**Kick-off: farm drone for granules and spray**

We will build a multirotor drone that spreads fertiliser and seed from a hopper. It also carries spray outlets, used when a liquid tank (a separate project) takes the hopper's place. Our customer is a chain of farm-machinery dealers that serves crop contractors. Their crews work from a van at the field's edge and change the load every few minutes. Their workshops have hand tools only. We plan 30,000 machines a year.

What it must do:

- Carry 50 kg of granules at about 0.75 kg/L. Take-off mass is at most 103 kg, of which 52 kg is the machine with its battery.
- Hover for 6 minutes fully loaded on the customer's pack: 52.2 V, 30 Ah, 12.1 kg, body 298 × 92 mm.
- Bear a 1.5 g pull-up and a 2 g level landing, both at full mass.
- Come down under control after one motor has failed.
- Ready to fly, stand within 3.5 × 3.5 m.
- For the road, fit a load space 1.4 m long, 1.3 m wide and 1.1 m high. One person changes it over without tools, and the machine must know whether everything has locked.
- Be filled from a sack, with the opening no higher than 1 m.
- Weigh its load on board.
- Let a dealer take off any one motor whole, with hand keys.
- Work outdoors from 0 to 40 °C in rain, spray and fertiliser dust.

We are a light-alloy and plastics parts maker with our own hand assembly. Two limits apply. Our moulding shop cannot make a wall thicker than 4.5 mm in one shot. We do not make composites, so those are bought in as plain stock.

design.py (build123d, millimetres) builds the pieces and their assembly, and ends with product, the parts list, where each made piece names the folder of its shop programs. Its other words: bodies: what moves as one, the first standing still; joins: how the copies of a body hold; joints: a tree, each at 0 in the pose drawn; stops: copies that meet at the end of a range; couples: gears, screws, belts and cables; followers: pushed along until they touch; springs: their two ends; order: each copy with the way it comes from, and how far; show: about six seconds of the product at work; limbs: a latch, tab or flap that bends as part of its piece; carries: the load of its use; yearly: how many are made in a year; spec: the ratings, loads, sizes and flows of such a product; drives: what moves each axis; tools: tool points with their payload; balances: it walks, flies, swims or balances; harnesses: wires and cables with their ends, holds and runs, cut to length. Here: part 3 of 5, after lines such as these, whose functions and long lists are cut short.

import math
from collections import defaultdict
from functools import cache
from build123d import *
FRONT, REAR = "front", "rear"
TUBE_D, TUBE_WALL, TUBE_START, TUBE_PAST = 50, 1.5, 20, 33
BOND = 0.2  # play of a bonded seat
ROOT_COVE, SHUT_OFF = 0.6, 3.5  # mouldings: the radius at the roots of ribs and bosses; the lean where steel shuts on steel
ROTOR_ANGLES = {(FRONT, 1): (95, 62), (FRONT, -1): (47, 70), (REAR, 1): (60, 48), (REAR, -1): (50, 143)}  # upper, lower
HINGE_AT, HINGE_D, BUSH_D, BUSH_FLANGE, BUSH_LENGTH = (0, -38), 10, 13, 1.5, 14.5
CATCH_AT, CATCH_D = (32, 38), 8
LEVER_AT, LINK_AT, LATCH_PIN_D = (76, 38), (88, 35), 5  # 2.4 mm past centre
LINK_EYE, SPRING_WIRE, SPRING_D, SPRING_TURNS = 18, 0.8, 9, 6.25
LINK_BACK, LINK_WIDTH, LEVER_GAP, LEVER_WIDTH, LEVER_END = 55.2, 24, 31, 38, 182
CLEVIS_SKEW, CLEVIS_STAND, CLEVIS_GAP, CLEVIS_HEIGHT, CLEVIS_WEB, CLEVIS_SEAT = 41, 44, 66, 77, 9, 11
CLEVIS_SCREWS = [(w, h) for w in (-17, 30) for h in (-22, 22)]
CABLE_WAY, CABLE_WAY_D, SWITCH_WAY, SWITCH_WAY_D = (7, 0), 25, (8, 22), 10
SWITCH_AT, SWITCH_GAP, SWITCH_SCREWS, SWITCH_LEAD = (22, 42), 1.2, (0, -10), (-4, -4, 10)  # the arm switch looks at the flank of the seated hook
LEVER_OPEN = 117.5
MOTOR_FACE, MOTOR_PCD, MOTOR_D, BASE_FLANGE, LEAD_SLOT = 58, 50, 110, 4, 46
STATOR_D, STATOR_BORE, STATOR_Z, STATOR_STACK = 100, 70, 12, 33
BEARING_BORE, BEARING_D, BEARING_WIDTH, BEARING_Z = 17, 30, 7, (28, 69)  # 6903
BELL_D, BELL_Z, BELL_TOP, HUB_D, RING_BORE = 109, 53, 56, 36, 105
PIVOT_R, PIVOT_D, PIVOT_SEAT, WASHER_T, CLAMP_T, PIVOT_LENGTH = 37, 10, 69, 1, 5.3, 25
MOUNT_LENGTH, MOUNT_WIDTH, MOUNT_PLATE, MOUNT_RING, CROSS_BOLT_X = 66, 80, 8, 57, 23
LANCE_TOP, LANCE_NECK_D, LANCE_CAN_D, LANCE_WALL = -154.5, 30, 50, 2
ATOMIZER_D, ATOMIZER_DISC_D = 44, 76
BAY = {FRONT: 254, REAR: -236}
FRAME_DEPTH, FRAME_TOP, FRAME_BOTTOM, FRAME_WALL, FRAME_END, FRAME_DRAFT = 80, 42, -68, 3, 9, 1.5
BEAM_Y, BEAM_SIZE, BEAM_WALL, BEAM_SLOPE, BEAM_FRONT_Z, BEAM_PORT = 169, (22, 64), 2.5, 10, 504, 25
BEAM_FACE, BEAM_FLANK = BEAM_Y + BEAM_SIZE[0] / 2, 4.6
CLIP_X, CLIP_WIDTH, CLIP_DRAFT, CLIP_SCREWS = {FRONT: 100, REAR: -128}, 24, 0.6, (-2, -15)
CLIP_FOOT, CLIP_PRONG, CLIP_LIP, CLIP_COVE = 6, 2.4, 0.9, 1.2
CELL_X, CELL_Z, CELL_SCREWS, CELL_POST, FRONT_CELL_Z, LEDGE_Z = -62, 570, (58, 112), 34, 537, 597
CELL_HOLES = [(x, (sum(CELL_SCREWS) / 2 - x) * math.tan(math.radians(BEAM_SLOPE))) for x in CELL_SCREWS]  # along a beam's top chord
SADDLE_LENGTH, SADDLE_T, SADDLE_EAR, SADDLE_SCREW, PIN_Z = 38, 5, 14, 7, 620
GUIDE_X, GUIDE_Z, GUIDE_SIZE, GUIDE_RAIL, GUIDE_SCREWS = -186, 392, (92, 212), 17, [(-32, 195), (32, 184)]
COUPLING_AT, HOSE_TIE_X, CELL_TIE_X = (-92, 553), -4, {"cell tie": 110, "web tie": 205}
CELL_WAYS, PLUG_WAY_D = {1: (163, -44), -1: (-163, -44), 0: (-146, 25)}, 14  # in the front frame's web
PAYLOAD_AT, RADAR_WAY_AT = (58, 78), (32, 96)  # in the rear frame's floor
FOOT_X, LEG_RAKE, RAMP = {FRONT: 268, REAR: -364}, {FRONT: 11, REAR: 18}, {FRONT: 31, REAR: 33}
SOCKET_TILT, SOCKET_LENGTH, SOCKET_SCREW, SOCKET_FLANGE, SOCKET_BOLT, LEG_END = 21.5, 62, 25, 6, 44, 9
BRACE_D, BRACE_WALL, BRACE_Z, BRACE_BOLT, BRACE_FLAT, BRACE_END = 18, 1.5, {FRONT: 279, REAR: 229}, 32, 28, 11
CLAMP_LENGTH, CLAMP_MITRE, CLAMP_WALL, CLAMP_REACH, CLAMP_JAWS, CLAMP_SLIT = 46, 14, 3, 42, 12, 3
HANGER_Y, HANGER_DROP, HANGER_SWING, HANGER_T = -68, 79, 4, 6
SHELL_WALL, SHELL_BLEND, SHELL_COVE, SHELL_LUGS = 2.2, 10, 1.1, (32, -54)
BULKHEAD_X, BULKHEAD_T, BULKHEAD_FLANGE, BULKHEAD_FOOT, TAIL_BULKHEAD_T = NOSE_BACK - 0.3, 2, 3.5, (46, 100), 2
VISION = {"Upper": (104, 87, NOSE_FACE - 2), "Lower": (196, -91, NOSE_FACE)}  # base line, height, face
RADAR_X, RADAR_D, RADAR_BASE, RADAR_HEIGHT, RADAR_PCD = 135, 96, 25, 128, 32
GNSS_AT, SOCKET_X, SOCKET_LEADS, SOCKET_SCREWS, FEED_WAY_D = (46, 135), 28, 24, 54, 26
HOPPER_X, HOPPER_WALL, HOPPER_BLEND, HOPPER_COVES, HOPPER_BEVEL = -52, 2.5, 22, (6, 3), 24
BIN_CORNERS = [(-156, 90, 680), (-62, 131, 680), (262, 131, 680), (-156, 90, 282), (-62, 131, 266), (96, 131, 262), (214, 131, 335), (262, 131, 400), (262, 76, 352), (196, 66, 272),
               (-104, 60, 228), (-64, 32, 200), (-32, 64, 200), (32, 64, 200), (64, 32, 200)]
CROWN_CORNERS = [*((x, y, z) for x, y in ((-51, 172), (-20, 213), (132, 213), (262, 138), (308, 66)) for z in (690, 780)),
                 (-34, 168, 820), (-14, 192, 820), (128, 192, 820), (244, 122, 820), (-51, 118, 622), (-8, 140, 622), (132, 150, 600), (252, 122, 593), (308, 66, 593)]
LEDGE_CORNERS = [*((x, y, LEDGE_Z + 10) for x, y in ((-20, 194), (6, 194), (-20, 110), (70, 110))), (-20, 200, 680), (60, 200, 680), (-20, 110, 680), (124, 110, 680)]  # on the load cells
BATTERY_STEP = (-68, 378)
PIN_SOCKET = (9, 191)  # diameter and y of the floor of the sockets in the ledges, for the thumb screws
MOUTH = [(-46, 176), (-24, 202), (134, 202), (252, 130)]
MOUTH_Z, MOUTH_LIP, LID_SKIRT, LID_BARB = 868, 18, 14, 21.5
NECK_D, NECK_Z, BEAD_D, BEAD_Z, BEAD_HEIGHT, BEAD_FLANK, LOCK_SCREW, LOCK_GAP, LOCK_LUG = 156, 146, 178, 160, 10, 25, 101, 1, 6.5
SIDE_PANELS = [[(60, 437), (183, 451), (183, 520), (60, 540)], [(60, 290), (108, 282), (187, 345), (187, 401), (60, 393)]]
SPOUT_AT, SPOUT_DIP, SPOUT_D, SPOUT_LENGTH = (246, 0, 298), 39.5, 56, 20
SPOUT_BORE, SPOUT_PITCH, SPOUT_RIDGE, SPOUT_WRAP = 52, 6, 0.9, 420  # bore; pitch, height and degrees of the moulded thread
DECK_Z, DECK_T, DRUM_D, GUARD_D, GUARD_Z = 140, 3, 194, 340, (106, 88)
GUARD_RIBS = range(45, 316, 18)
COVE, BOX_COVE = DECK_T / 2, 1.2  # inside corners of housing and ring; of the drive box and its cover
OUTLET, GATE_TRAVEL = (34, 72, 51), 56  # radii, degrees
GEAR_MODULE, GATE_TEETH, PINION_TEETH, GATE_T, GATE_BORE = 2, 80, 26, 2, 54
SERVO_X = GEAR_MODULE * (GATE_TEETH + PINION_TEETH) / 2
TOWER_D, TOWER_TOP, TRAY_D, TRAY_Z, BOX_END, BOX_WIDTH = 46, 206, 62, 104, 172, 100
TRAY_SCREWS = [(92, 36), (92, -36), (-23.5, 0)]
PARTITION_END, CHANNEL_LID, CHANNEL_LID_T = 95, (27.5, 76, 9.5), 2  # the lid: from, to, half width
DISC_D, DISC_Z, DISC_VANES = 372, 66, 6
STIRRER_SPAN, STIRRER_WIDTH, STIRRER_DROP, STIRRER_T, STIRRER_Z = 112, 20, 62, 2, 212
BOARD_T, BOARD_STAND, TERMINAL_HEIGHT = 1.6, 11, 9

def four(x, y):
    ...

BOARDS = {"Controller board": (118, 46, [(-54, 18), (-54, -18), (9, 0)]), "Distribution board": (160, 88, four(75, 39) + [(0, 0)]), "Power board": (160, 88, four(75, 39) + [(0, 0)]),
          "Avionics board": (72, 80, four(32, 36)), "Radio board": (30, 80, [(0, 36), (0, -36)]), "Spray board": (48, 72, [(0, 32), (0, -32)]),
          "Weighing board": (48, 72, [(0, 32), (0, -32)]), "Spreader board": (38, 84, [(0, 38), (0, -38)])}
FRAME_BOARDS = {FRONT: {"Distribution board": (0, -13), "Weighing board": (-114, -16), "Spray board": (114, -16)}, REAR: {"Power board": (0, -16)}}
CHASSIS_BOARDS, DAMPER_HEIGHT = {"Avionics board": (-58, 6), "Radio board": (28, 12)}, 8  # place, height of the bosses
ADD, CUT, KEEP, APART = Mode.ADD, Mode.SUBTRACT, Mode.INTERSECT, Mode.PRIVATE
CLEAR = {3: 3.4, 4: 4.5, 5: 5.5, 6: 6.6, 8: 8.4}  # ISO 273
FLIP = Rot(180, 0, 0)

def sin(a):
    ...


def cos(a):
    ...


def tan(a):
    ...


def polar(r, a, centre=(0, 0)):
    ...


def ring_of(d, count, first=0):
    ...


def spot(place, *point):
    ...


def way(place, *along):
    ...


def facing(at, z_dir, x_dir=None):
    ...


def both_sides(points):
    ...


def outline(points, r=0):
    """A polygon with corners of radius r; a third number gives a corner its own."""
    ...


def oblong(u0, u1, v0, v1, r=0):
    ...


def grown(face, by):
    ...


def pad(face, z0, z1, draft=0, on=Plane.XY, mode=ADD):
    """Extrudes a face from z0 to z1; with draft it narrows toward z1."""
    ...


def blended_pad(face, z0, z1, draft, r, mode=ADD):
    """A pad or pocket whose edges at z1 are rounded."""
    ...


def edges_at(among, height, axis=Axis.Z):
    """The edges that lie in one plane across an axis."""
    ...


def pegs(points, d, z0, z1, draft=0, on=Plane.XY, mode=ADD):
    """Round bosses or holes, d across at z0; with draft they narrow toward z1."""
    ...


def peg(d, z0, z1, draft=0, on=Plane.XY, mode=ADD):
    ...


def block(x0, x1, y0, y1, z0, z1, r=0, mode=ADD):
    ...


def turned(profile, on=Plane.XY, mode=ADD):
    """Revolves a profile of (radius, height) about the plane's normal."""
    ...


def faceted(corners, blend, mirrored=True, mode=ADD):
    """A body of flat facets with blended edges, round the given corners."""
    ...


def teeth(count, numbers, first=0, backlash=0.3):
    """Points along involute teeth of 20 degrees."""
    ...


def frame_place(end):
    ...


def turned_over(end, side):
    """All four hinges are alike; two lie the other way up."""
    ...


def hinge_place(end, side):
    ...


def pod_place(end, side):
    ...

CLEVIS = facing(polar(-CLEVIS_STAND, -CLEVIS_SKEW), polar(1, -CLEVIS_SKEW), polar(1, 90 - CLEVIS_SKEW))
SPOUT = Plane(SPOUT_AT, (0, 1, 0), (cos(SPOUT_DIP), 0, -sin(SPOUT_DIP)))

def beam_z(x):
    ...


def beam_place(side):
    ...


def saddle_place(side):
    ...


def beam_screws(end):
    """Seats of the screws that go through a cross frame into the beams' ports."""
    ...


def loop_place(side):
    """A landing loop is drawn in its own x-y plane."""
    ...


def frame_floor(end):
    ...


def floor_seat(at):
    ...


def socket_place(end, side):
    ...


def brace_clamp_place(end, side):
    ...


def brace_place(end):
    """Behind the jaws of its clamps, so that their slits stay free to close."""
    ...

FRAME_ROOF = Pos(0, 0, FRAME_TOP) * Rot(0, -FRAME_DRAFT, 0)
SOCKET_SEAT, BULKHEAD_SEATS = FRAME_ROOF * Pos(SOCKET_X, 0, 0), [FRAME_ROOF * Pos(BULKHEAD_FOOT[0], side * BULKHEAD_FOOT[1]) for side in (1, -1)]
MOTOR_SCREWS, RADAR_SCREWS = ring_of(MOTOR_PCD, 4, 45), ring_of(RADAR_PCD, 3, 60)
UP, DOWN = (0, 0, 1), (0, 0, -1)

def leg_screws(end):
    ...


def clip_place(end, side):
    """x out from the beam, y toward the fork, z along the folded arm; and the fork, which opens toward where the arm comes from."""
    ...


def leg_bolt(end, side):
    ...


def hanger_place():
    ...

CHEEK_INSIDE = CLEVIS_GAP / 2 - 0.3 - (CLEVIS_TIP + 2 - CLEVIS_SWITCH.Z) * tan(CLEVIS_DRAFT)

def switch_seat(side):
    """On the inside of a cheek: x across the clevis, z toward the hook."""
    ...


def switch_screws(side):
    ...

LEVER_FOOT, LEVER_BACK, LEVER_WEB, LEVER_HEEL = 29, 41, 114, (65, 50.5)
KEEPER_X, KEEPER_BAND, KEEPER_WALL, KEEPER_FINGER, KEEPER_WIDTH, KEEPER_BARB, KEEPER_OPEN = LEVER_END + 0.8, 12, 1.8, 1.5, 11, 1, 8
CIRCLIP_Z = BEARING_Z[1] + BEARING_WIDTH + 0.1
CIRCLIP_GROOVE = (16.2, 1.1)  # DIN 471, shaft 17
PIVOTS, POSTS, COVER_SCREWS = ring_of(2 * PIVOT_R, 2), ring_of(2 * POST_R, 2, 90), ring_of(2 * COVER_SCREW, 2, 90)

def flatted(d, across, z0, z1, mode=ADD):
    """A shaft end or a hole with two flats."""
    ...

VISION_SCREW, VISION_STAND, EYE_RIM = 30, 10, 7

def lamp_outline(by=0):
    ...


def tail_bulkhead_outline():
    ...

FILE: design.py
def make_tail_bulkhead():
    """Shuts both shoulders of the tail toward the battery."""
    with BuildPart() as bulkhead:
        pad(tail_bulkhead_outline(), 0, TAIL_BULKHEAD_T)
    return bulkhead.part


# ---------------------------------------------------------------- hopper
def mouth_outline(by=0):
    return grown(outline(both_sides(MOUTH), 24), by)


def thread_ridge(side, z):
    """One start with flanks of 45 degrees, from the height z on: outward on the spout (side 1), inward in its cap (side -1)."""
    mean, half = SPOUT_D / 2 + SPOUT_RIDGE - 0.37, SPOUT_PITCH / 4 - 0.06
    profile = outline([(mean + side * r, z + flank * (half - r)) for r, flank in ((-0.8, 1), (0.4, 1), (0.34, -1), (-0.8, -1))])
    path = Edge.make_helix(SPOUT_PITCH, SPOUT_PITCH * SPOUT_WRAP / 360, mean, center=(0, 0, z))
    return Rot(0, 0, 60) * Solid.sweep(Plane.XZ * profile, path, is_frenet=True)


def hopper_skin(inset, past=0):
    """The bin between the beams, stepped under the battery, and the wide crown over them; mouth and neck run on by past."""
    step_x, step_z = BATTERY_STEP
    slant, back = inset * tan(HOPPER_BEVEL / 2), CROWN_CORNERS[0][0] - HOPPER_BLEND
    lip, ramp = MOUTH_Z - MOUTH_LIP + slant, 2 / tan(HOPPER_BEVEL)
    neck, bead, flank = NECK_D / 2 - inset, BEAD_D / 2 - inset, BEAD_Z + BEAD_HEIGHT - inset * tan(45 - BEAD_FLANK / 2)
    spout, mitre, socket = SPOUT_D / 2 - inset, inset * tan(22.5), PIN_SOCKET[0] / 2 + inset * tan(41)
    with BuildPart() as skin:
        faceted(BIN_CORNERS, HOPPER_BLEND - inset)
        pad(oblong(-400, step_x + inset, step_z - inset, 900, 12 + inset), -300, 300, on=Plane.XZ, mode=CUT)
        fillet(skin.edges(Select.NEW), 10 - inset)
        for (corners, blend), cove in zip(((CROWN_CORNERS, HOPPER_BLEND), (LEDGE_CORNERS, 10)), HOPPER_COVES):
            faceted(corners, blend - inset)
            fillet(skin.edges(Select.NEW), cove + inset)
        pad(mouth_outline(-2 - inset), 825, MOUTH_Z)
        fillet(skin.edges(Select.NEW), 3 + inset)
        pad(mouth_outline(-inset), lip, lip - ramp - 0.2, HOPPER_BEVEL)
        pad(mouth_outline(-inset), lip, MOUTH_Z + past)
        for side in (1, -1):
            for panel in SIDE_PANELS:
                pad(grown(outline(panel, 14), 4 + slant), side * (154 - inset), side * (149 - inset), 90 - HOPPER_BEVEL, Plane.XZ, CUT)
            pad(grown(oblong(78 * side - 43, 78 * side + 43, 697, 768, 13), slant), back + inset - 1, back + inset + 2, 90 - HOPPER_BEVEL, Plane.YZ, CUT)
            turned([(0, -inset), (socket, -inset, 3.5 + inset), (socket + (20 + inset) * tan(8), 20), (0, 20)], Plane((CELL_X - HOPPER_X, side * PIN_SOCKET[1], PIN_Z), UP, (0, side, 0)), CUT)
            fillet(skin.edges(Select.NEW), 6.5 - inset)
        turned([(0, NECK_Z - past), (neck, NECK_Z - past), (neck, BEAD_Z + inset, 2 + inset), (bead, BEAD_Z + inset, 6 - inset), (bead, flank, 6 - inset), (neck, flank + (bead - neck) * tan(BEAD_FLANK), 3.5 + inset),
                (neck, 180 + mitre, 5 + inset), (neck + 6, 186 + mitre), (neck + 20, 215), (0, 215)])
        turned([(0, -12), (spout + 14 - mitre, -12), (spout, 2 - mitre, 4 + inset), (spout, SPOUT_LENGTH + inset), (0, SPOUT_LENGTH + inset)], SPOUT)
        if not inset:
            add(SPOUT.location * thread_ridge(1, SPOUT_LENGTH - 10))
    return skin.part


def make_hopper():
    with BuildPart() as hopper:
        add(hopper_skin(0))
        add(hopper_skin(HOPPER_WALL, 1), mode=CUT)
        peg(SPOUT_BORE, 0, SPOUT_LENGTH, on=SPOUT, mode=CUT)
    return hopper.part

LID_CLIPS = [Plane((MOUTH[0][0], y, 0), (-1, 0, 0)) for y in (-110, 110)] + [Plane((MOUTH[-1][0], 0, 0))]


def lid_window(clip, mode):
    """The steel that forms a barb shuts on the core at three sides."""
    depth = LID_BARB + 3
    lean = depth * tan(SHUT_OFF)
    return loft([clip.offset(3) * oblong(-1.9 - lean, 5.6, -19.8, 19.8), clip.offset(-LID_BARB) * oblong(-1.9, 5.6 - depth * tan(1), lean - 19.8, 19.8 - lean)], ruled=True, mode=mode)


def make_hopper_lid():
    """z = 0 lies on the hopper's mouth; three clips catch under its lip."""
    with BuildPart() as lid:
        pad(mouth_outline(3.6), -LID_SKIRT, 2.5, 2)
        pad(mouth_outline(-16), 2.5, 7, 40)
        for clip in LID_CLIPS:
            for end in (2.5, -LID_BARB - 3):
                pad(oblong(-2, 7.8, -21.8, 21.8, 2), -LID_SKIRT, end, 1, clip)
        pad(mouth_outline(1.3), -LID_BARB - 3, 0, 2, mode=CUT)
        pad(mouth_outline(-17), 0, 4.5, 40, mode=CUT)
        for y in (-90, 0, 90):
            pad(oblong(-10, 205, y - 0.9, y + 0.9), 4.6, -2, 1)
        for clip in LID_CLIPS:
            lid_window(clip, CUT)
            pad(outline([(2, -LID_BARB - 3), (1.3, -LID_BARB - 3), (-1.5, -LID_BARB - 0.8), (-1.5, -LID_BARB), (2, -LID_BARB)]), -16, 16, on=Plane(clip.location * Plane.XZ.location))
    return lid.part


def make_side_cap():
    """A screw cap; its plug seal is drawn tight into the spout's bore."""
    r, plug = SPOUT_D / 2 + SPOUT_RIDGE + 0.05, SPOUT_BORE / 2 + 0.03
    with BuildPart() as cap:
        turned([(0, 2.5), (r + 2, 2.5, 2), (r + 2.4, -15.5), (r + 0.27, -15.5), (r, 0), (plug, 0), (plug, -2.4), (plug - 0.6, -3), (plug - 1.2, -3), (plug - 1.4, 0), (0, 0)])
        add(thread_ridge(-1, -10 - SPOUT_PITCH / 2))
        grip = pad(oblong(r + 1, r + 7, -1.5, 1.5, 1.2), -15.5, 1, 1, mode=APART)
        with PolarLocations(0, 8):
            add(grip)
    return cap.part


# ---------------------------------------------------------------- spreader
def outlet(angle):
    inner, outer, span = OUTLET
    return outline([(*polar(inner, angle - span / 2), 3), (*polar(outer, angle - span / 2), 4), (*polar(outer + 1, angle - span / 6), 40), (*polar(outer + 1, angle + span / 6), 40),
                    (*polar(outer, angle + span / 2), 4), (*polar(inner, angle + span / 2), 3), (*polar(inner + 1, angle), 20)])


def spreader_skin(inset):
    """The drum with its flared guard, and the drive box on one side."""
    r, top, (knee, rim) = DRUM_D / 2 - inset, DECK_Z + DECK_T - inset, GUARD_Z
    with BuildPart() as skin:
        turned([(0, top), (NECK_D / 2 + 5 - inset * tan(7), top), (r - 1, top - 4 + inset * 0.2, 6 - inset), (r, knee - inset * 0.8, 6 + inset), (GUARD_D / 2 + inset, rim - inset * 1.05), (GUARD_D / 2 + inset, rim - 2 - 2 * inset), (0, rim - 2 - 2 * inset)])
        blended_pad(oblong(40, BOX_END + 1 - inset, inset - BOX_WIDTH / 2 - 1, BOX_WIDTH / 2 + 1 - inset, 8 - inset), rim - 2 - inset, top + 0.3 * (not inset), 1, BOX_COVE + DECK_T - inset)
        if not inset:
            fillet([edge for edge in skin.edges(Select.NEW) if rim - 1.9 < edge.center().Z < top - 0.01], 1)
            split(bisect_by=Plane.XY.offset(top), keep=Keep.BOTTOM)
    return skin.part


SERVO_SCREWS, STIRRER_SCREWS, DISC_MOTOR_SCREWS = [(SERVO_X, -15), (SERVO_X, 35)], ring_of(28, 2, 90), ring_of(74, 2, 90)
DISC_SCREWS = ring_of(20, 3)
LEAD_EXIT, SERVO_WAY, DISC_WAY, FLANGE_GAP = (103, BOX_WIDTH / 2, TRAY_Z + 22), (SERVO_X + 30, -34), (17, 0), 54


def make_spreader_housing():
    top, neck, tower, hub = DECK_Z + DECK_T, NECK_D / 2, TOWER_D / 2, GATE_BORE / 2 - 0.15
    rows = [(DRUM_D / 2 - 1.5, GUARD_Z[0] - 0.5), (DRUM_D / 2 - 1.5, GUARD_Z[0] + 7), (GUARD_D / 2 - 6, GUARD_Z[1] + 3), (GUARD_D / 2 - 3, GUARD_Z[1])]
    with BuildPart() as housing:
        add(spreader_skin(0))
        rib = ConvexPolyhedron([(r, flank * (1.1 - (z - GUARD_Z[1]) * tan(1)), z) for r, z in rows for flank in (1, -1)], mode=APART)
        add([Rot(0, 0, angle) * rib for angle in GUARD_RIBS])
        fillet(housing.edges(Select.NEW), ROOT_COVE)
        add(spreader_skin(DECK_T), mode=CUT)
        turned([(neck - 2, top - 1), (neck - 2, top), (neck + 0.5, top, COVE), (neck + 0.8, BEAD_Z - 1.6), (neck + 2, BEAD_Z), (BEAD_D / 2, BEAD_Z), (BEAD_D / 2, BEAD_Z - 2.5),
                (neck + 3.3, BEAD_Z - 2.5 - (BEAD_D / 2 - neck - 3.3) * tan(BEAD_FLANK), COVE), (neck + 3.3, top, COVE), (neck + 5, top), (neck + 5, top - 1)])
        add(pad(oblong(-100, 100, -FLANGE_GAP, FLANGE_GAP), BEAD_Z, top + 2, 2, mode=APART) - peg(NECK_D + 6.4, BEAD_Z, top, -0.6, mode=APART), mode=CUT)
        turned([(0, TOWER_TOP), (tower - 1, TOWER_TOP, 3), (tower, top, COVE), (hub + 1, top), (hub + 1, DECK_Z), (hub, DECK_Z, 0.4), (hub - 0.05, DECK_Z - GATE_T - 0.6), (0, DECK_Z - GATE_T - 0.6)])
        pegs(TRAY_SCREWS[2:], 7, top, top + 8, 1)
        turned([(0, DECK_Z - 3), (tower - 2.5, DECK_Z - 3), (tower - 3.5, TOWER_TOP - 2.5, BOX_COVE), (0, TOWER_TOP - 2.5)], mode=CUT)
        peg(12.4, TOWER_TOP - 3, TOWER_TOP, mode=CUT)
        pegs(STIRRER_SCREWS, CLEAR[3], TOWER_TOP - 3, TOWER_TOP, mode=CUT)
        for angle in (60, 180, 300):
            pad(outlet(angle), top, DECK_Z, 3, mode=CUT)
        pegs(TRAY_SCREWS[:2], 7, DECK_Z, DECK_Z - 8, 1)
        pegs(TRAY_SCREWS[:2], 2.3, DECK_Z - 8, DECK_Z + 0.5, 0.5, mode=CUT)
        pegs(TRAY_SCREWS[2:], 2.3, DECK_Z - 3, DECK_Z + 7, 0.5, mode=CUT)
        pegs(SERVO_SCREWS, 7, top, top + 7, 1)
        pegs(SERVO_SCREWS, 2.3, top + 7, top - 1, 0.5, mode=CUT)
        pegs([(SERVO_X, 0)], 12.4, top, DECK_Z, 1, mode=CUT)
        pegs([SERVO_WAY], 10, top, DECK_Z, 1, mode=CUT)
        x, y, z = LEAD_EXIT
        pegs([(z, x)], 9, y - 5, y + 3, on=Plane.ZX, mode=CUT)
    return housing.part


def make_locking_ring():
    """One of two halves, whose V draws the spreader's flange up to the hopper's bead."""
    r, low, high, reach = BEAD_D / 2, -2.5, BEAD_HEIGHT, 7
    inner = [(r - reach, high + reach * tan(BEAD_FLANK)), (r + 1, high - tan(BEAD_FLANK), COVE), (r + 1, low + tan(BEAD_FLANK), COVE), (r - reach, low - reach * tan(BEAD_FLANK))]
    with BuildPart() as ring:
        turned([(0, low - 6), (r - reach, low - 6), (r + 4, low - 1, 2), (r + 4, high + 1, 2), (r - reach, high + 6), (0, high + 6)], Plane(Rot(0, 0, -90)))
        split(bisect_by=Plane.ZX.offset(LOCK_GAP))
        pad(oblong(low - 0.5, high + 0.5, -LOCK_SCREW - 7, LOCK_SCREW + 7, 3), LOCK_GAP, LOCK_GAP + LOCK_LUG, 2, Plane.ZX)
        fillet([edge for edge in ring.edges(Select.NEW) if edge.center().Y > LOCK_GAP + 0.1], COVE)
        turned([(0, -20), (0, 20), (r - reach, 20), *inner, (r - reach, -20)], Plane(Rot(0, 0, -90)), CUT)
        pegs([((low + high) / 2, x) for x in (LOCK_SCREW, -LOCK_SCREW)], CLEAR[5], 0, LOCK_GAP + LOCK_LUG, on=Plane.ZX, mode=CUT)
    return ring.part


def tray_outline(by=0):
    w = BOX_WIDTH / 2 - DECK_T - 0.5
    box = grown(outline(both_sides([(0, 9, 3), (76, 9, 4), (78, w, 5), (BOX_END - DECK_T - 0.5, w, 5)])), by)
    return (box + Rot(0, 0, 180) * Face(Wire.make_circle(TRAY_D / 2 + by))).face()


def make_drive_cover():
    """Shuts the drive box from below, walls it off from the drum, carries the disc motor and the board, and keeps the gate on its hub."""
    gate = DECK_Z - GATE_T - 0.6
    board = [(BOX_END - 27 + u, v) for u, v in BOARDS["Spreader board"][2]]
    with BuildPart() as cover:
        blended_pad(tray_outline(), TRAY_Z + 15, TRAY_Z, 1, 3)
        peg(TRAY_D, TRAY_Z + 15, gate, 1)
        blended_pad(tray_outline(-2.2), TRAY_Z + 15, TRAY_Z + 2.5, 1, BOX_COVE, CUT)
        peg(TRAY_D - 4.4, TRAY_Z + 15, gate, -1, mode=CUT)
        wall = pad(tray_outline(), TRAY_Z + 15, DECK_Z - 0.2, 1, mode=APART) - pad(tray_outline(-2.2 + (DECK_Z - TRAY_Z - 15) * tan(1)), DECK_Z, TRAY_Z + 15, 1, mode=APART)
        wall -= peg(GEAR_MODULE * (GATE_TEETH + 3), gate, DECK_Z, -3, mode=APART)
        add(wall & pad(oblong(28.8, PARTITION_END, -60, 60), TRAY_Z + 15, DECK_Z, 0.6, mode=APART))
        pad(oblong(20, 40, -7.3, 7.3), gate, TRAY_Z + 15, 1, mode=CUT)
        block(CHANNEL_LID[0] - 0.2, CHANNEL_LID[1] + 0.2, -CHANNEL_LID[2] - 0.2, CHANNEL_LID[2] + 0.2, gate - CHANNEL_LID_T - 0.1, DECK_Z, mode=CUT)
        pad(oblong(-29.8, -24, -5, 5), gate, TRAY_Z + 2.4, -0.6)
        fillet([edge for edge in cover.edges(Select.NEW) if abs(edge.center().Y) > 4.9 and edge.center().Z < gate - 0.1], ROOT_COVE)
        for points, top in ((TRAY_SCREWS[:2], DECK_Z - 8), (TRAY_SCREWS[2:], gate)):
            pegs(points, 10.4, top, TRAY_Z + 1, -1)
            pegs(points, 6.6, top - 2.5, TRAY_Z, -1, mode=CUT)
            pegs(points, 3.4, top - 2.5, top, mode=CUT)
        pegs(board, 6.6, TRAY_Z + 2, TRAY_Z + 11, 1)
        fillet([edge for edge in edges_at(cover.edges(), TRAY_Z + 2.5) if edge.is_closed], ROOT_COVE)
        pegs(board, 2.3, TRAY_Z + 11, TRAY_Z + 2, 0.5, mode=CUT)
        for _, y in DISC_MOTOR_SCREWS:
            pad(outline([(-4.8, y * 0.81), (-4.8, y * 1.13, 4.7), (4.8, y * 1.13, 4.7), (4.8, y * 0.81)]), TRAY_Z + 15, TRAY_Z, 1)
        pegs(DISC_MOTOR_SCREWS, 5, TRAY_Z, TRAY_Z + 15, mode=CUT)
        peg(14.2, TRAY_Z, TRAY_Z + 3, mode=CUT)
        pegs([DISC_WAY], 12, TRAY_Z, TRAY_Z + 3, mode=CUT)
    return cover.part


def channel_lid_outline():
    start, stop, half = CHANNEL_LID
    return oblong(start, stop, -half, half, 1)


def make_channel_lid():
    """Roofs the way of the motors' leads through the drum."""
    with BuildPart() as lid:
        pad(channel_lid_outline(), 0, CHANNEL_LID_T)
    return lid.part


def gate_outline():
    """A disc with a toothed sector."""
    step, r = 360 / GATE_TEETH, GEAR_MODULE * (GATE_TEETH / 2 - 1.25)
    sector = teeth(GATE_TEETH, range(-14, 3))
    return sector + [polar(r, step * n) for n in range(3, GATE_TEETH - 14)]


def make_gate():
    with BuildPart() as gate:
        pad(outline(gate_outline()), 0, GATE_T)
        peg(GATE_BORE, 0, GATE_T, mode=CUT)
        for angle in (60, 180, 300):
            pad(outlet(angle - GATE_TRAVEL), 0, GATE_T, mode=CUT)
    return gate.part


def make_gate_pinion():
    with BuildPart() as pinion:
        pad(outline(teeth(PINION_TEETH, range(PINION_TEETH), 180 / PINION_TEETH)), 0, 6)
        peg(GEAR_MODULE * PINION_TEETH - 11, 0, 3, 3, mode=CUT)
        flatted(11.7, 6.1, 3, 6, CUT)
    return pinion.part


def make_spreader_disc():
    r = DISC_D / 2
    with BuildPart() as disc:
        turned([(0, 9), (30, 9), (44, 2.8), (r, 2.8), (r - 0.1, -3), (r - 2.4, -3), (r - 2.6, 0), (111, 0), (110.9, -3), (109.1, -3), (109, 0), (43, 0), (29, 5), (0, 5)])
        spiral = [(46, 0), (80, 14), (114, 24), (148, 31), (r - 3, 36)]  # radius, degrees
        flanks = [[(*polar(radius, angle + side * math.degrees(1.3 / radius)), 60 if 0 < k < 4 else 0) for k, (radius, angle) in enumerate(spiral)] for side in (1, -1)]
        vane = pad(outline(flanks[0] + flanks[1][::-1]), 2, 15, 1, mode=APART)
        with PolarLocations(0, DISC_VANES):
            add(vane)
        peg(8.2, 5, 9, mode=CUT)
        pegs(DISC_SCREWS, CLEAR[4], 5, 9, mode=CUT)
    return disc.part


def make_stirrer():
    half, t = STIRRER_SPAN / 2, STIRRER_T
    with BuildPart() as stirrer:
        pad(outline([(-half, t - STIRRER_DROP), (-half, t, 2 * t), (half, t, 2 * t), (half, t - STIRRER_DROP), (half - t, t - STIRRER_DROP), (half - t, 0, t), (t - half, 0, t), (t - half, t - STIRRER_DROP)]),
            -STIRRER_WIDTH / 2, STIRRER_WIDTH / 2, on=Plane.YZ)
        flatted(8.2, 6.7, 0, t, CUT)
    return stirrer.part


# ---------------------------------------------------------------- boards
def bare_board(name):
    length, width, holes = BOARDS[name]
    with BuildPart() as board:
        block(-length / 2, length / 2, -width / 2, width / 2, 0, BOARD_T)
        pegs(holes, 3.2, 0, BOARD_T, mode=CUT)
    return board.part


def make_controller_board():
    return bare_board("Controller board")


def make_distribution_board():
    return bare_board("Distribution board")


def make_power_board():
    return bare_board("Power board")


def make_avionics_board():
    return bare_board("Avionics board")


def make_radio_board():
    return bare_board("Radio board")


def make_spray_board():
    return bare_board("Spray board")


def make_weighing_board():
    return bare_board("Weighing board")


def make_spreader_board():
    return bare_board("Spreader board")


# ---------------------------------------------------------------- bought parts
CAP_HEAD = {3: (5.5, 2.5), 4: (7, 3), 5: (8.5, 4), 6: (10, 5), 8: (13, 6)}  # ISO 4762: head, key
LOCKNUT = {5: (8, 4.7, 6.2), 8: (13, 6.8, 9.2)}  # ISO 7040: flats, hexagon, height
STUD_D, PAYLOAD_MOUTH = 12, 14  # hollow stud M12 x 1 of aerials, lamps, camera and payload socket


def hexagon(flats, z0, z1, mode=ADD, on=Plane.XY):
    return pad(outline(ring_of(flats / cos(30), 6)), z0, z1, on=on, mode=mode)


def make_cap_screw(d, length):
    head, key = CAP_HEAD[d]
    with BuildPart() as screw:
        turned([(0, -length), (0.38 * d, -length), (d / 2, 0.12 * d - length), (d / 2, 0), (head / 2, 0), (head / 2, 0.9 * d), (0.45 * head, d), (0, d)])
        hexagon(key, d, 0.45 * d, CUT)
    return screw.part


def make_countersunk_screw(d, length):
    with BuildPart() as screw:  # ISO 10642
        turned([(0, -length), (0.4 * d, -length), (d / 2, 0.1 * d - length), (d / 2, -0.62 * d), (1.12 * d, 0), (0, 0)])
        hexagon(0.6 * d, 0, -0.4 * d, CUT)
    return screw.part


def make_set_screw(d, length):
    with BuildPart() as screw:
        turned([(0, -length), (0.4 * d, -length), (d / 2, 0.1 * d - length), (d / 2, 0), (0, 0)])
        hexagon(d / 2, 0, -d / 2, CUT)
    return screw.part


def make_tapping_screw():
    with BuildPart() as screw:
        turned([(0, -9.5), (0.3, -9.5), (1.45, -7.2), (1.45, 0), (2.75, 0), (2.75, 1.4), (1.8, 2.4), (0, 2.4)])
        block(-1.4, 1.4, -0.35, 0.35, 1.1, 2.4, mode=CUT)
        block(-0.35, 0.35, -1.4, 1.4, 1.1, 2.4, mode=CUT)
    return screw.part


def make_locknut(d):
    flats, body, height = LOCKNUT[d]
    with BuildPart() as nut:
        hexagon(flats, 0, body)
        peg(0.94 * flats, body, height, 20)
        peg(d, 0, height, mode=CUT)
    return nut.part


def make_stud_nut():
    with BuildPart() as nut:
        hexagon(17, 0, 4)
        peg(STUD_D, 0, 4, mode=CUT)
    return nut.part


def make_ring(bore, d, height):
    with BuildPart() as ring:
        peg(d, 0, height)
        peg(bore, 0, height, mode=CUT)
    return ring.part


def make_insert():
    with BuildPart() as insert:
        peg(5, 0, -6)
        peg(4, 0, -6, mode=CUT)
    return insert.part


def make_dowel(d, length):
    with BuildPart() as pin:
        peg(d, 0, length)
        chamfer(pin.edges().filter_by(GeomType.CIRCLE), d / 10)
    return pin.part


def make_circlip():
    with BuildPart() as clip:
        add(make_ring(CIRCLIP_GROOVE[0], 21, 1))
        block(0, 12, -1, 1, 0, 1, mode=CUT)
    return clip.part


def make_blade_bolt():
    shoulder = PIVOT_LENGTH
    with BuildPart() as bolt:  # ISO 7379
        turned([(0, 7), (7.3, 7), (8, 6.3), (8, 0), (PIVOT_D / 2 - 0.01, 0), (PIVOT_D / 2 - 0.01, -shoulder), (4, -shoulder), (4, -shoulder - 13), (0, -shoulder - 13)])
        hexagon(5, 7, 3, CUT)
    return bolt.part


def make_hinge_bush():
    with BuildPart() as bush:
        turned([(HINGE_D / 2, BUSH_FLANGE), (8, BUSH_FLANGE), (8, 0), (BUSH_D / 2 + 0.02, 0), (BUSH_D / 2 + 0.02, -BUSH_LENGTH), (HINGE_D / 2, -BUSH_LENGTH)])
    return bush.part


SPRING_BRIDGE, SPRING_LEG = (-6, LINK_BACK - LINK_AT[1] + 0.3), (30, LEVER_BACK - LINK_AT[1] + 0.3)


def make_latch_spring():
    """A double torsion spring on the link's pin: its bridge lies on the link, its legs on the lever. Fully wound, its wire bears 1,300 MPa."""
    inner = LINK_EYE / 2 + 0.35
    outer = inner + (SPRING_TURNS + 1) * SPRING_WIRE
    with BuildPart() as spring:
        for side in (1, -1):
            peg(SPRING_D, side * inner, side * outer)
            for start, tip, z in (((-4, -0.6), SPRING_BRIDGE, outer - 0.5), ((1.5, -3.7), (23, SPRING_LEG[1]), inner + 0.5), ((22.6, SPRING_LEG[1]), SPRING_LEG, inner + 0.6)):
                run = Vector(tip) - Vector(start)
                peg(SPRING_WIRE, 0, run.length + 0.2, on=Plane((*start, side * z), z_dir=run))
        pegs([SPRING_BRIDGE], SPRING_WIRE - 0.04, -outer, outer)
        peg(SPRING_D - 2 * SPRING_WIRE, -outer, outer, mode=CUT)
    return spring.part


def make_arm_switch():
    with BuildPart() as switch:
        block(-4, 4, SWITCH_SCREWS[1] - 3.5, 4, 0, round(CHEEK_INSIDE - LINK_WIDTH / 2 - SWITCH_GAP), 1.5)
        pegs([(0, y) for y in SWITCH_SCREWS], 3, 0, 7, mode=CUT)
    return switch.part


def make_stator():
    top = STATOR_Z + STATOR_STACK
    with BuildPart() as stator:
        turned([(STATOR_BORE / 2, STATOR_Z), (38.5, STATOR_Z), (38.5, STATOR_Z - 5, 2), (48.5, STATOR_Z - 5, 2), (48.5, STATOR_Z), (STATOR_D / 2, STATOR_Z), (STATOR_D / 2, top), (48.5, top),
                (48.5, top + 4.5, 2), (38.5, top + 4.5, 2), (38.5, top), (STATOR_BORE / 2, top)])
        slot = block(40, 51, -0.6, 0.6, 0, 60, mode=APART)
        with PolarLocations(0, 36, 5):
            add(slot, mode=CUT)
    return stator.part


def make_magnet_ring():
    top = STATOR_Z + STATOR_STACK
    with BuildPart() as ring:
        turned([(STATOR_D / 2 + 0.5, STATOR_Z), (MOTOR_D / 2, STATOR_Z), (MOTOR_D / 2, BELL_Z), (RING_BORE / 2, BELL_Z), (RING_BORE / 2, top), (STATOR_D / 2 + 0.5, top)])
    return ring.part


def make_thermal_pad():
    with BuildPart() as gap_pad:
        block(-25, 55, -21, 21, 0, 3.5)  # squeezed to 3
        pegs(BOARDS["Controller board"][2], 9, 0, 3.5, mode=CUT)
    return gap_pad.part


def make_lance_clip():
    r = LANCE_NECK_D / 2
    with BuildPart() as clip:
        for strip, mode in ((0.7, ADD), (0, CUT)):
            peg(2 * (r + strip), 0, 10, mode=mode)
            block(-r - 3.2 - strip, 2 - r, -2 - strip, 2 + strip, 0, 10, 0.8 + strip, mode)  # the ear, pinched shut
    return clip.part


ATOMIZER_INLET = Plane((27, 0, 11), (0, 1, 0), (sin(40), 0, cos(40)))


def make_atomizer_motor():
    r = ATOMIZER_D / 2
    with BuildPart() as motor:
        turned([(4.1, 4), (31, 4), (31, 8), (25, 20.2), (r - 3, 20.2), (r - 3, 22.6), (r, 22.6), (r, 58, 3), (0, 58), (0, 30), (4.1, 30)])
        peg(10, -4, 14, on=ATOMIZER_INLET)
        peg(4, -10, 14, on=ATOMIZER_INLET, mode=CUT)
    return motor.part


def drive_shaft(d, length, end, flats, seat, screw):
    """A motor's shaft, from z = 0 up, with a flatted and tapped end below."""
    with BuildPart() as shaft:
        peg(d, 0, length)
        flatted(end, flats, -seat, 0)
        peg(screw, -seat, 2.25 * screw, mode=CUT)
    return shaft.part


def make_radar():
    r = RADAR_D / 2
    with BuildPart() as radar:
        turned([(0, 0), (r - 1, 0), (r + 0.5, 2), (r, RADAR_BASE), (r - 2.1, RADAR_BASE), (r - 2.3, RADAR_BASE + 8), (r - 5, RADAR_BASE + 8), (r - 5, 4), (0, 4)])
        block(21, 30, -28, 28, 4, RADAR_HEIGHT - 12)
        pegs(RADAR_SCREWS, 9, 4, 10)
        pegs(RADAR_SCREWS, 4, 0, 8, mode=CUT)
    return radar.part


def make_vision_module(level):
    half = VISION[level][0] / 2
    with BuildPart() as module:
        block(-half - 9, half + 9, -9, 9, -2.5, 0, 8)
        block(-20, 20, -9, 9, -12, 0, 2)
        pegs([(half, 0), (-half, 0)], 16, -10, VISION_STAND + 5)
        pegs([(half, 0), (-half, 0)], 12, VISION_STAND + 5, VISION_STAND + 3, 45, mode=CUT)
        pegs([(VISION_SCREW, 0), (-VISION_SCREW, 0)], 3.4, -3, 0, mode=CUT)
    return module.part


def make_lamp():
    with BuildPart() as lamp:
        pad(lamp_outline(), 0, 8, 8)
        pegs([(13, 0), (-13, 0)], 21, 8, 3, 40, mode=CUT)
        peg(STUD_D, 0, -10)
    return lamp.part


def make_gnss_antenna():
    with BuildPart() as antenna:
        turned([(0, -10), (STUD_D / 2, -10), (STUD_D / 2, 0), (29, 0), (27, 7), (22, 9), (20, 36, 5), (0, 36)])
    return antenna.part


def make_radio_aerial():
    with BuildPart() as aerial:
        turned([(0, -10), (STUD_D / 2, -10), (STUD_D / 2, 0), (9, 0), (8, 8), (4.5, 12), (3.5, 52, 3), (0, 52)])
    return aerial.part


CAMERA_DROP = 26


def make_camera_yoke():
    with BuildPart() as yoke:
        block(-15, 15, -30, 30, 0, 4, 5)
        for side in (1, -1):
            pad(outline([(-13, 2), (13, 2), (13, CAMERA_DROP + 13, 12), (-13, CAMERA_DROP + 13, 12)]), side * 17, side * 29, on=Plane.XZ)
        pegs([(0, CAMERA_DROP)], 8.1, -24, 24, on=Plane.XZ, mode=CUT)
        peg(STUD_D, 0, -10)
    return yoke.part


def make_camera_head():
    with BuildPart() as head:
        pad(oblong(-15, 15, -14, 14, 6), -16, 16, on=Plane.XZ)
        peg(8, -23.9, 23.9, on=Plane.XZ)
        peg(18, 0, 19, on=Plane.YZ)
        peg(14, 19, 17, 45, Plane.YZ, CUT)
    return head.part


def cell_beam(holes):
    """A bending beam, whose root is screwed to the frame."""
    block(-SADDLE_SCREW - 6, CELL_SCREWS[0], -11, 11, -6, 6, 2)
    block(CELL_SCREWS[0] - 8, CELL_SCREWS[1] + 8, -11, 11, -8, 8, 2)
    block(15, 45, -7, 7, -8, 8, 6.5, CUT)
    pegs(holes, CLEAR[6], -8, 8, mode=CUT)


def make_load_cell():
    with BuildPart() as cell:
        cell_beam(CELL_HOLES)
        pegs([(SADDLE_SCREW, 0), (-SADDLE_SCREW, 0)], 5, -6, 6, mode=CUT)
    return cell.part


def make_front_load_cell():
    """Its free end carries a pad on a post, and its screws lie flush."""
    holes = [(x, 0) for x in CELL_SCREWS]
    with BuildPart() as cell:
        cell_beam(holes)
        peg(11, 0, CELL_POST, on=Plane.ZX)
        pad(oblong(-7.5, 7.5, -20, 20, 5), CELL_POST - 5, CELL_POST, on=Plane.ZX)
        pegs(holes, 11, 2, 8, mode=CUT)
    return cell.part


def make_thumb_screw():
    with BuildPart() as screw:  # DIN 653 M6 x 20
        turned([(0, -20), (2.3, -20), (3, -19.3), (3, 0), (12, 0, 0.5), (12, 5, 0.5), (0, 5)])
    return screw.part


def make_damper():
    with BuildPart() as damper:
        peg(8, 0, DAMPER_HEIGHT)
        peg(3, 0, -5)
        peg(3, DAMPER_HEIGHT, DAMPER_HEIGHT - 4, mode=CUT)
    return damper.part


def make_vent_membrane(width):
    with BuildPart() as membrane:
        block(-width / 2, width / 2, -15, 15, 0, 0.4, 3)
    return membrane.part


def make_tube_end_bush():
    r = TUBE_D / 2 - TUBE_WALL - 0.05
    with BuildPart() as bush:
        turned([(r - 1.2, -5), (r, -5), (r, 0), (MOUNT_RING / 2, 0), (MOUNT_RING / 2, 1.5, 1), (r - 1.2, 1.5, 1.2)])
    return bush.part


def make_hose_coupling():
    with BuildPart() as coupling:
        block(-7, 7, -24, 7, 0, 6, 3)
        block(-14, 14, -34, -16, 0, 20, 4)
        pegs([(-25, 11)], 13, -22, 22, on=Plane.YZ)
        peg(CLEAR[4], 0, 6, mode=CUT)
    return coupling.part


TIE_HEIGHT, LEAD_D = 4.5, 5.4


def make_tie_mount():
    with BuildPart() as mount:
        block(-9, 9, -6, 6, 0, 1.5, 2)
        block(-4.5, 4.5, -2.5, 2.5, 1.5, TIE_HEIGHT)
        block(-2.5, 2.5, -3, 3, 1.5, TIE_HEIGHT - 1.2, mode=CUT)
    return mount.part


def make_payload_socket():
    with BuildPart() as socket:
        hexagon(17, 0, 4)
        peg(STUD_D, -10, PAYLOAD_MOUTH)
    return socket.part


def make_strain_relief():
    with BuildPart() as bush:
        turned([(LEAD_D / 2, -2), (3.5, -5), (4.2, -5), (5.2, -2.8), (4.5, -2.8), (4.5, 0.45), (6.5, 0.45), (6.5, 3), (4, 14), (LEAD_D / 2, 14)])
    return bush.part


def make_grommet(bore, d, wall, lip=1.5):
    r = d / 2
    with BuildPart() as grommet:
        turned([(bore / 2, 1.5, 1), (r + 1.5, 1.5, 1), (r + 1.5, 0), (r, 0), (r, -wall), (r + lip, -wall), (r + lip, -wall - 1.5, 1), (bore / 2, -wall - 1.5, 1)])
    return grommet.part


def make_battery_socket():
    with BuildPart() as socket:
        block(-17, 17, -60, 60, 0, 6, 6)
        block(-14, 14, -48, 48, 6, 12, 8)
        for k in range(12):
            block(-8, 8, 7 * k - 39.2, 7 * k - 37.8, 12, 24)
        pegs([(0, SOCKET_SCREWS), (0, -SOCKET_SCREWS)], CLEAR[4], 0, 6, mode=CUT)
    return socket.part


def make_battery():
    """It stands on the ledges of the guides; its head reaches back over the socket, clear of the rim. The handle takes a gloved hand."""
    socket = Plane(Pos(-GUIDE_X, 0, -GUIDE_Z) * frame_place(REAR) * SOCKET_SEAT)
    half, rail = 149, BEAM_Y - BEAM_SIZE[0] / 2 - 16
    with BuildPart() as pack:
        block(-46, 46, -half, half, 0, 296, 10)
        block(-46, 40, -56, 56, 296, 312, 8)
        pad(oblong(-40, 22, -56, 56, 8), 13.5, 42, on=socket)
        pad(oblong(-10, 10, -41, 41), 12, 26, on=socket, mode=CUT)
        pad(outline([(-72, 294), (-64, 357, 12), (64, 357, 12), (72, 294), (61, 294), (55, 347, 5), (-55, 347, 5), (-61, 294)]), -24, -2, on=Plane.YZ)
        for x, side in four(GUIDE_RAIL, 1):
            block(x - 2, x + 2, side * (rail - 0.3), side * (half + 1), 0, 300, mode=CUT)
            pad(outline([(side * (rail - 0.4), 8), (side * (rail + 2.5), 18), (side * (rail + 2.5), 20.2), (side * (rail - 0.4), 20.2)]), x - 2, x + 2, on=Plane.YZ)  # sprung latch, which the handle draws in
        for y in (-70, 70):
            pad(oblong(y - 56, y + 56, 16, 140, 8), -46, -43, 30, Plane.YZ, CUT)
    return pack.part


def make_stirrer_motor():
    with BuildPart() as motor:
        peg(36, 0, -26)
        peg(33, -26, -60)
        peg(12, 0, 5)
        peg(10.1, -15, 5, mode=CUT)
        pegs(STIRRER_SCREWS, 3, 0, -8, mode=CUT)
    return motor.part


def make_stirrer_shaft():
    with BuildPart() as shaft:
        peg(10, TOWER_TOP - 17.5 - STIRRER_Z, 0)
        flatted(8, 6.5, 0, 13)
    return shaft.part


def make_disc_motor():
    with BuildPart() as motor:
        turned([(0, 2), (7, 2), (7, 0), (32, 0), (32, -27, 3), (15.1, -27), (15.1, -19), (0, -19)])
        block(-6, 6, -42, 42, -3, 0, 5)
        pegs(DISC_MOTOR_SCREWS, CLEAR[4], 0, -3, mode=CUT)
    return motor.part


def make_disc_flange():
    with BuildPart() as flange:
        peg(30, 0, 9.9)
        peg(8, -3, 0)
        pegs(DISC_SCREWS, 4, 0, 8, mode=CUT)
    return flange.part


def make_gate_servo():
    with BuildPart() as servo:
        block(-10, 10, -10, 30, 0, 13, 2)
        block(4, 28, -10, 30, 0, 26, 2)
        block(-9, 9, -19, 39, 7, 9.5, 2)
        peg(12, 0, -2.5)
        peg(8.1, -3, 10, mode=CUT)
        pegs([(0, y) for x, y in SERVO_SCREWS], 3.4, 7, 10, mode=CUT)
    return servo.part


# ---------------------------------------------------------------- putting it together
places, bodies = defaultdict(list), defaultdict(list, frame=[])
joins, joints, stops, drives, followers, limbs, springs, couples, order = [], [], [], [], [], [], [], [], []
at_place, fitted = {}, {}  # each copy's place; copies that the wiring refers to


def copy_of(name, place, body="frame"):
    places[name].append(place)
    copy = f"{name}-{len(places[name])}"
    bodies[body].append(copy)
    at_place[copy] = place
    return copy


def fit(steps, name, place, body="frame", source=UP, travel=30, **held):
    """One step: a copy comes from its own direction source. held: the join to each copy that it meets."""
    copy = copy_of(name, place, body)
    steps.append({"put": [copy], "from": way(place, *source), "travel": travel})
    joins.extend([copy, other, kind] for kind, others in held.items() for other in ([others] if isinstance(others, str) else others))
    return copy


def screw_name(size):
    """The M4 screws hold the ASA shells, which liquid lock would crack: all are bought with a polyamide patch (DIN 267-28) and go in dry.
    The others take thread lock, or a locknut."""
    if size.startswith("M4"):
        return f"Screw {size}, nylon patch"
    return f"Screw {size}" + ", thread lock" * (size not in ("M5x25", "M5x40", "M5x65"))


def screw(steps, size, seats, body="frame", reach=0):
    """Screws at their seats; those that point the same way go in at one step. reach: how deep the seats lie."""
    name, length = ("Tapping screw", 9) if size == "tapping" else (screw_name(size), int(size.partition("x")[2]))
    first = len(steps)
    for seat in seats:
        fit(steps, name, seat, body, travel=length + 2 + reach)
        if len(steps) - 1 > first and (steps[-1]["from"] - steps[-2]["from"]).length < 1e-6:
            steps[-2]["put"] += steps[-1]["put"]
            steps.pop()


def screw_on_washer(steps, seat, body):
    fit(steps, "Washer M4", seat, body)
    screw(steps, "M4x8", [seat * Pos(0, 0, 0.8)], body)


def fit_group(steps, name, inner, source, travel):
    steps += [{"group": name, "steps": inner}, {"put": ["@" + name], "from": source, "travel": travel}]
    return "@" + name


def fit_unit(steps, fixed, moving, source, travel=60):
    """The fixed and the moving part of a bought unit, each as (name, place, body)."""
    copies = [copy_of(*fixed), copy_of(*moving)]
    steps.append({"put": copies, "from": source, "travel": travel})
    return copies


def hinge(name, on, place, **more):
    joints.append({"name": name, "type": "hinge", "on": on, "moves": name, "at": place.position, "axis": way(place, *UP), **more})


def fit_on_stud(steps, name, seat, wall=SHELL_WALL):
    copy = fit(steps, name, seat)
    fit(steps, "Stud nut", seat * Pos(0, 0, -wall) * FLIP, travel=10)
    return copy


def fit_board(steps, name, place, body="frame", size="M3x8", travel=40):
    board = fit(steps, name, place, body, travel=travel)
    screw(steps, size, [place * Pos(u, v, BOARD_T) for u, v in BOARDS[name][2]], body)
    return board


def on_beam(side, x, z):
    """On a beam's outer face, with y up."""
    return facing((x, side * BEAM_FACE, z), (0, side, 0), (-side, 0, 0))


def tie_seats():
    """Beside and under the beams, and on the floors and ceilings of the cross frames; x lies along the lead."""
    seats = {}
    for side in (1, -1):
        seats["hose tie", side] = fitted["beam", side], on_beam(side, HOSE_TIE_X, beam_z(HOSE_TIE_X) - 23) * Rot(0, 0, side * BEAM_SLOPE)
        for name, x in CELL_TIE_X.items():
            seats[name, side] = fitted["beam", side], Pos(x, side * BEAM_Y, beam_z(x)) * Rot(0, BEAM_SLOPE, 0) * FLIP * Pos(0, 0, BEAM_SIZE[1] / 2)
        for end, y in ((FRONT, 70), (REAR, 30)):
            seats["floor tie", end, side] = f"{end.title()} frame-1", frame_floor(end).location * FLIP * Pos(64, side * y, FRAME_WALL) * Rot(0, 0, 90)
            seats["ceiling tie", end, side] = f"{end.title()} frame-1", frame_place(end) * FRAME_ROOF * Pos(71, side * 46, -FRAME_WALL) * FLIP
    return seats

def build_centre_frame():
    order.append({"put": [copy_of("Front frame", frame_place(FRONT))]})
    for side in (1, -1):
        fitted["beam", side] = fit(order, "Side beam", beam_place(side), source=(-1, 0, 0))
    screw(order, "M6x20", beam_screws(FRONT))
    fit(order, "Rear frame", frame_place(REAR), source=(1, 0, 0))
    screw(order, "M6x20", beam_screws(REAR))
    for end in (FRONT, REAR):
        for side in (1, -1):
            seat = hinge_place(end, side) * CLEVIS
            steps = []
            clevis = fit(steps, "Hinge clevis", seat)
            fitted["catch", end, side] = fit(steps, "Catch pin", hinge_place(end, side) * Pos(*CATCH_AT, -40), travel=85, press=clevis)
            up = -1 if turned_over(end, side) else 1
            fitted["switch", end, side] = fit(steps, "Arm switch", seat * switch_seat(up), source=(up, 0, 0))
            screw(steps, "M3x12", [seat * head for head in switch_screws(up)])
            fit_group(order, f"{arm_name(end, side)} clevis", steps, way(seat, *UP), 30)
            screw(order, "M8x20", [seat * Pos(w, h, CLEVIS_SEAT) for w, h in CLEVIS_SCREWS])
            fit(order, "Loom bush", seat * Pos(*CABLE_WAY, -FRAME_END - 0.5), travel=100, glue=f"{end.title()} frame-1")
            fit(order, "Lead bush", seat * Pos(SWITCH_WAY[0], up * SWITCH_WAY[1], -FRAME_END - 1), travel=100, glue=f"{end.title()} frame-1")
    for side in (1, -1):
        for end in (FRONT, REAR):
            place = clip_place(end, side)[0]
            fitted["clip", end, side] = fit(order, f"{end.title()} parking clip", place, source=(1, 0, 0))
            screw(order, "M4x10", [place * facing((CLIP_FOOT, v, 0), (1, 0, 0)) for v in CLIP_SCREWS])
        guide = facing((GUIDE_X, side * (BEAM_FACE - BEAM_SIZE[0]), GUIDE_Z), (0, -side, 0), (side, 0, 0))
        fitted["guide", side] = fit(order, "Battery guide", guide)
        screw(order, "M4x8", [guide * Pos(side * u, v, 4) for u, v in GUIDE_SCREWS], reach=60)
        coupling = on_beam(side, *COUPLING_AT)
        fitted["coupling", side] = fit(order, "Hose coupling", coupling)
        screw(order, "M4x10", [coupling * Pos(0, 0, 6)])
    for side in (1, -1):
        cell, out = facing((CELL_X, side * (BEAM_FACE + 8), CELL_Z), (0, -1, 0), (1, 0, 0)), FLIP if side > 0 else Location()
        fitted["cell", side] = fit(order, "Load cell", cell, source=way(out, *UP))
        screw(order, "M6x25", [cell * Pos(x, y) * out * Pos(0, 0, 8) for x, y in CELL_HOLES])
        fitted["saddle", side] = fit(order, "Hopper saddle", saddle_place(side), source=(0, 1, 0))
        screw(order, "M5x16", [saddle_place(side) * facing((x, SADDLE_T, 0), (0, 1, 0)) for x in (SADDLE_SCREW, -SADDLE_SCREW)])
    cell = facing((BAY[FRONT] - 8, 0, FRONT_CELL_Z), (-1, 0, 0), (0, -1, 0))
    fitted["cell", 0] = fit(order, "Front load cell", cell)
    screw(order, "M6x20", [cell * Pos(x, 0, 2) for x in CELL_SCREWS], reach=6)
    fit(order, "Nose bulkhead", frame_place(FRONT))
    screw(order, "M4x10", [frame_place(FRONT) * seat * Pos(0, 0, BULKHEAD_FLANGE) for seat in BULKHEAD_SEATS])
    fit(order, "Tail bulkhead", frame_place(REAR) * facing((-TAIL_BULKHEAD_T, 0, 0), (1, 0, 0), (0, 1, 0)), source=DOWN, glue="Rear frame-1")
    for end, boards in FRAME_BOARDS.items():
        for name, (y, z) in boards.items():
            fit_board(order, name, frame_place(end) * facing((BOARD_STAND, y, z), (1, 0, 0), (0, 1, 0)), travel=90)
    socket = frame_place(REAR) * SOCKET_SEAT
    for y in (SOCKET_LEADS, -SOCKET_LEADS):
        fit(order, "Feed bush", socket * Pos(0, y, -4), travel=8, glue="Rear frame-1")
    fit(order, "Battery socket", socket)
    screw(order, "M4x12", [socket * Pos(0, y, 6) for y in (SOCKET_SCREWS, -SOCKET_SCREWS)])
    for name, (host, seat) in tie_seats().items():
        fitted[name] = fit(order, "Tie mount", seat, travel=8, glue=host)
    for y, z in CELL_WAYS.values():
        fit(order, "Frame grommet", frame_place(FRONT) * facing((0, y, z), (-1, 0, 0)), travel=8, snap="Front frame-1")
    fit(order, "Frame grommet", floor_seat(RADAR_WAY_AT), travel=8, snap="Rear frame-1")
    fit_on_stud(order, "Payload socket", floor_seat(PAYLOAD_AT), FRAME_WALL)
    fitted["frame"] = order[-1]["put"][0]


def build_landing_gear():
    for side, name in ((1, "Left landing loop"), (-1, "Right landing loop")):
        steps = []
        loop = fitted["loop", side] = fit(steps, name, loop_place(side))
        for end in (FRONT, REAR):
            fit(steps, "Foot", loop_place(side) * Pos(FOOT_X[end], 0), source=(0, -1, 0), travel=50, glue=loop)
            fit(steps, "Brace clamp", brace_clamp_place(end, side), source=DOWN, travel=380, clamp=loop)
            fit(steps, "Leg socket", socket_place(end, side), source=DOWN, travel=70, glue=loop)
            screw(steps, "M5x40", [leg_bolt(end, side) * Pos(0, 0, 16.45)])
            fit(steps, "Locknut M5", leg_bolt(end, side) * FLIP * Pos(0, 0, 16.45))
        fit_group(order, name.lower(), steps, DOWN, 60)
    for end in (FRONT, REAR):
        screw(order, "M6x16", [seat * Pos(0, 0, SOCKET_FLANGE) for seat in leg_screws(end)])
        steps = []
        fit(steps, f"{end.title()} brace", brace_place(end))
        if end == REAR:
            fit(steps, "Radar hanger", hanger_place(), source=(-1, 0, 0))
            seat = math.sqrt((BRACE_D / 2 - BRACE_WALL) ** 2 - (CAP_HEAD[4][0] / 2) ** 2)
            screw(steps, "M4x12", [hanger_place() * facing((HANGER_DROP - seat, 0, -8), (1, 0, 0))], reach=BRACE_D)
        fit_group(order, f"{end} brace", steps, way(brace_place(end), 1, 0, 0), 50)
        for side in (1, -1):
            bolt = brace_clamp_place(end, side) * facing((BRACE_BOLT, 0, 0), (0, side, 0))
            screw(order, "M5x25", [bolt * Pos(0, 0, CLAMP_JAWS / 2 + 2 * BRACE_WALL)])
            fit(order, "Locknut M5", bolt * FLIP * Pos(0, 0, CLAMP_JAWS / 2))


def arm_name(end, side):
    return f"{end} {'left' if side > 0 else 'right'}"


def build_latch(steps, end, side, root, tube):
    name, place = arm_name(end, side), hinge_place(end, side)
    arm, lever_body, link_body, inner = f"{name} arm", f"{name} latch", f"{name} hook", []
    lever = fit(inner, "Latch lever", place, lever_body)
    link = fit(inner, "Latch link", place, link_body, (0, 1, 0))
    fit(inner, "Latch spring", place * Pos(*LINK_AT), link_body, (0, 1, 0))
    fit(inner, "Latch pin", place * Pos(*LINK_AT, -20), lever_body, travel=45, press=lever)
    fit_group(steps, lever_body, inner, way(place, 0, 1, 0), 40)
    steps[-1]["path"] = [way(place, -KEEPER_BARB, 0, 0), way(place, 0, 40, 0)]
    fit(steps, "Latch pin", place * Pos(*LEVER_AT, -20), arm, travel=45, press=root)
    keeper, finger = fitted["keeper", end, side], (KEEPER_X + KEEPER_FINGER / 2, (TUBE_D + BOND) / 2 + KEEPER_WALL + 0.2, 0)
    limbs.append({"name": f"{name} keeper", "of": keeper, "box": [Vector(finger) + (-6, 0, -KEEPER_WIDTH), Vector(finger) + (6, 30, KEEPER_WIDTH)],
                  "at": spot(place, *finger), "axis": way(place, *DOWN), "range": [0, KEEPER_OPEN]})
    hinge(lever_body, arm, place * Pos(*LEVER_AT), range=[0, LEVER_OPEN], after={f"{name} keeper": KEEPER_OPEN}, holds_by=[keeper, lever])  # shut, it also lies past centre
    hinge(link_body, lever_body, place * Pos(*LINK_AT), range=[-LEVER_OPEN - 15, 2])
    followers.append({"joint": link_body, "between": [link, root], "toward": 1})
    springs.append({"copy": bodies[link_body][-1], "from": [link_body, spot(place * Pos(*LINK_AT), *SPRING_BRIDGE)], "to": [lever_body, spot(place * Pos(*LINK_AT), *SPRING_LEG, LINK_EYE / 2 + 0.95)]})
    stops.extend([{"joint": lever_body, "at": 0, "between": [lever, tube]}, {"joint": lever_body, "at": LEVER_OPEN, "between": [lever, root]}])
    return link


def motor_place(end, side, level):
    return pod_place(end, side) * (FLIP if level == "lower" else Location()) * Pos(0, 0, MOTOR_FACE)


def rotor_place(end, side, level):
    upper, lower = ROTOR_ANGLES[end, side]
    return motor_place(end, side, level) * Rot(0, 0, upper if level == "upper" else -lower)


def build_motor(steps, end, side, level):
    name, place, turning = arm_name(end, side), motor_place(end, side, level), rotor_place(end, side, level)
    arm, rotor, fixed, moving = f"{name} arm", f"{name} {level} rotor", [], []
    base = fit(fixed, "Motor base", place, arm)
    shaft = fitted["spindle", end, side, level] = fit(fixed, f"{level.title()} spindle", place, arm, DOWN, 130, press=base)
    stator = fitted["stator", end, side, level] = fit(fixed, "Motor stator", place, arm, travel=130, glue=base)
    fit_group(steps, f"{name} {level} stator", fixed, way(place, *UP), 30)
    screw(steps, "M5x12", [place * Pos(x, y, BASE_FLANGE) for x, y in MOTOR_SCREWS], arm)
    bell = fitted["bell", end, side, level] = fit(moving, "Motor bell", turning, rotor)
    for z, source in zip(BEARING_Z, (DOWN, UP)):
        fit(moving, "Motor bearing", turning * Pos(0, 0, z), rotor, source, press=bell)
    magnets = fit(moving, "Motor magnet ring", turning, rotor, DOWN, 60, glue=bell)
    fit(moving, "Cooling cover", turning, rotor, travel=40)
    screw(moving, "M3x8", [turning * Pos(x, y, BELL_TOP + 2) for x, y in COVER_SCREWS], rotor)
    fit_group(steps, rotor, moving, way(place, *UP), 120)
    fit(steps, "Circlip", place * Pos(0, 0, CIRCLIP_Z + 0.05), arm, travel=50, snap=shaft)
    hinge(rotor, arm, Location(Plane(place.position, z_dir=way(pod_place(end, side), *UP))))
    drives.append({"joint": rotor, "by": [stator, magnets], "rated": 11, "peak": 17, "speed": 13200})  # the controllers cap it at 2,200 rpm, as warm, damp blades may flutter at 2,650


def rotor_hand(end, side, level):
    return (-side if end == FRONT else side) * (1 if level == "upper" else -1)
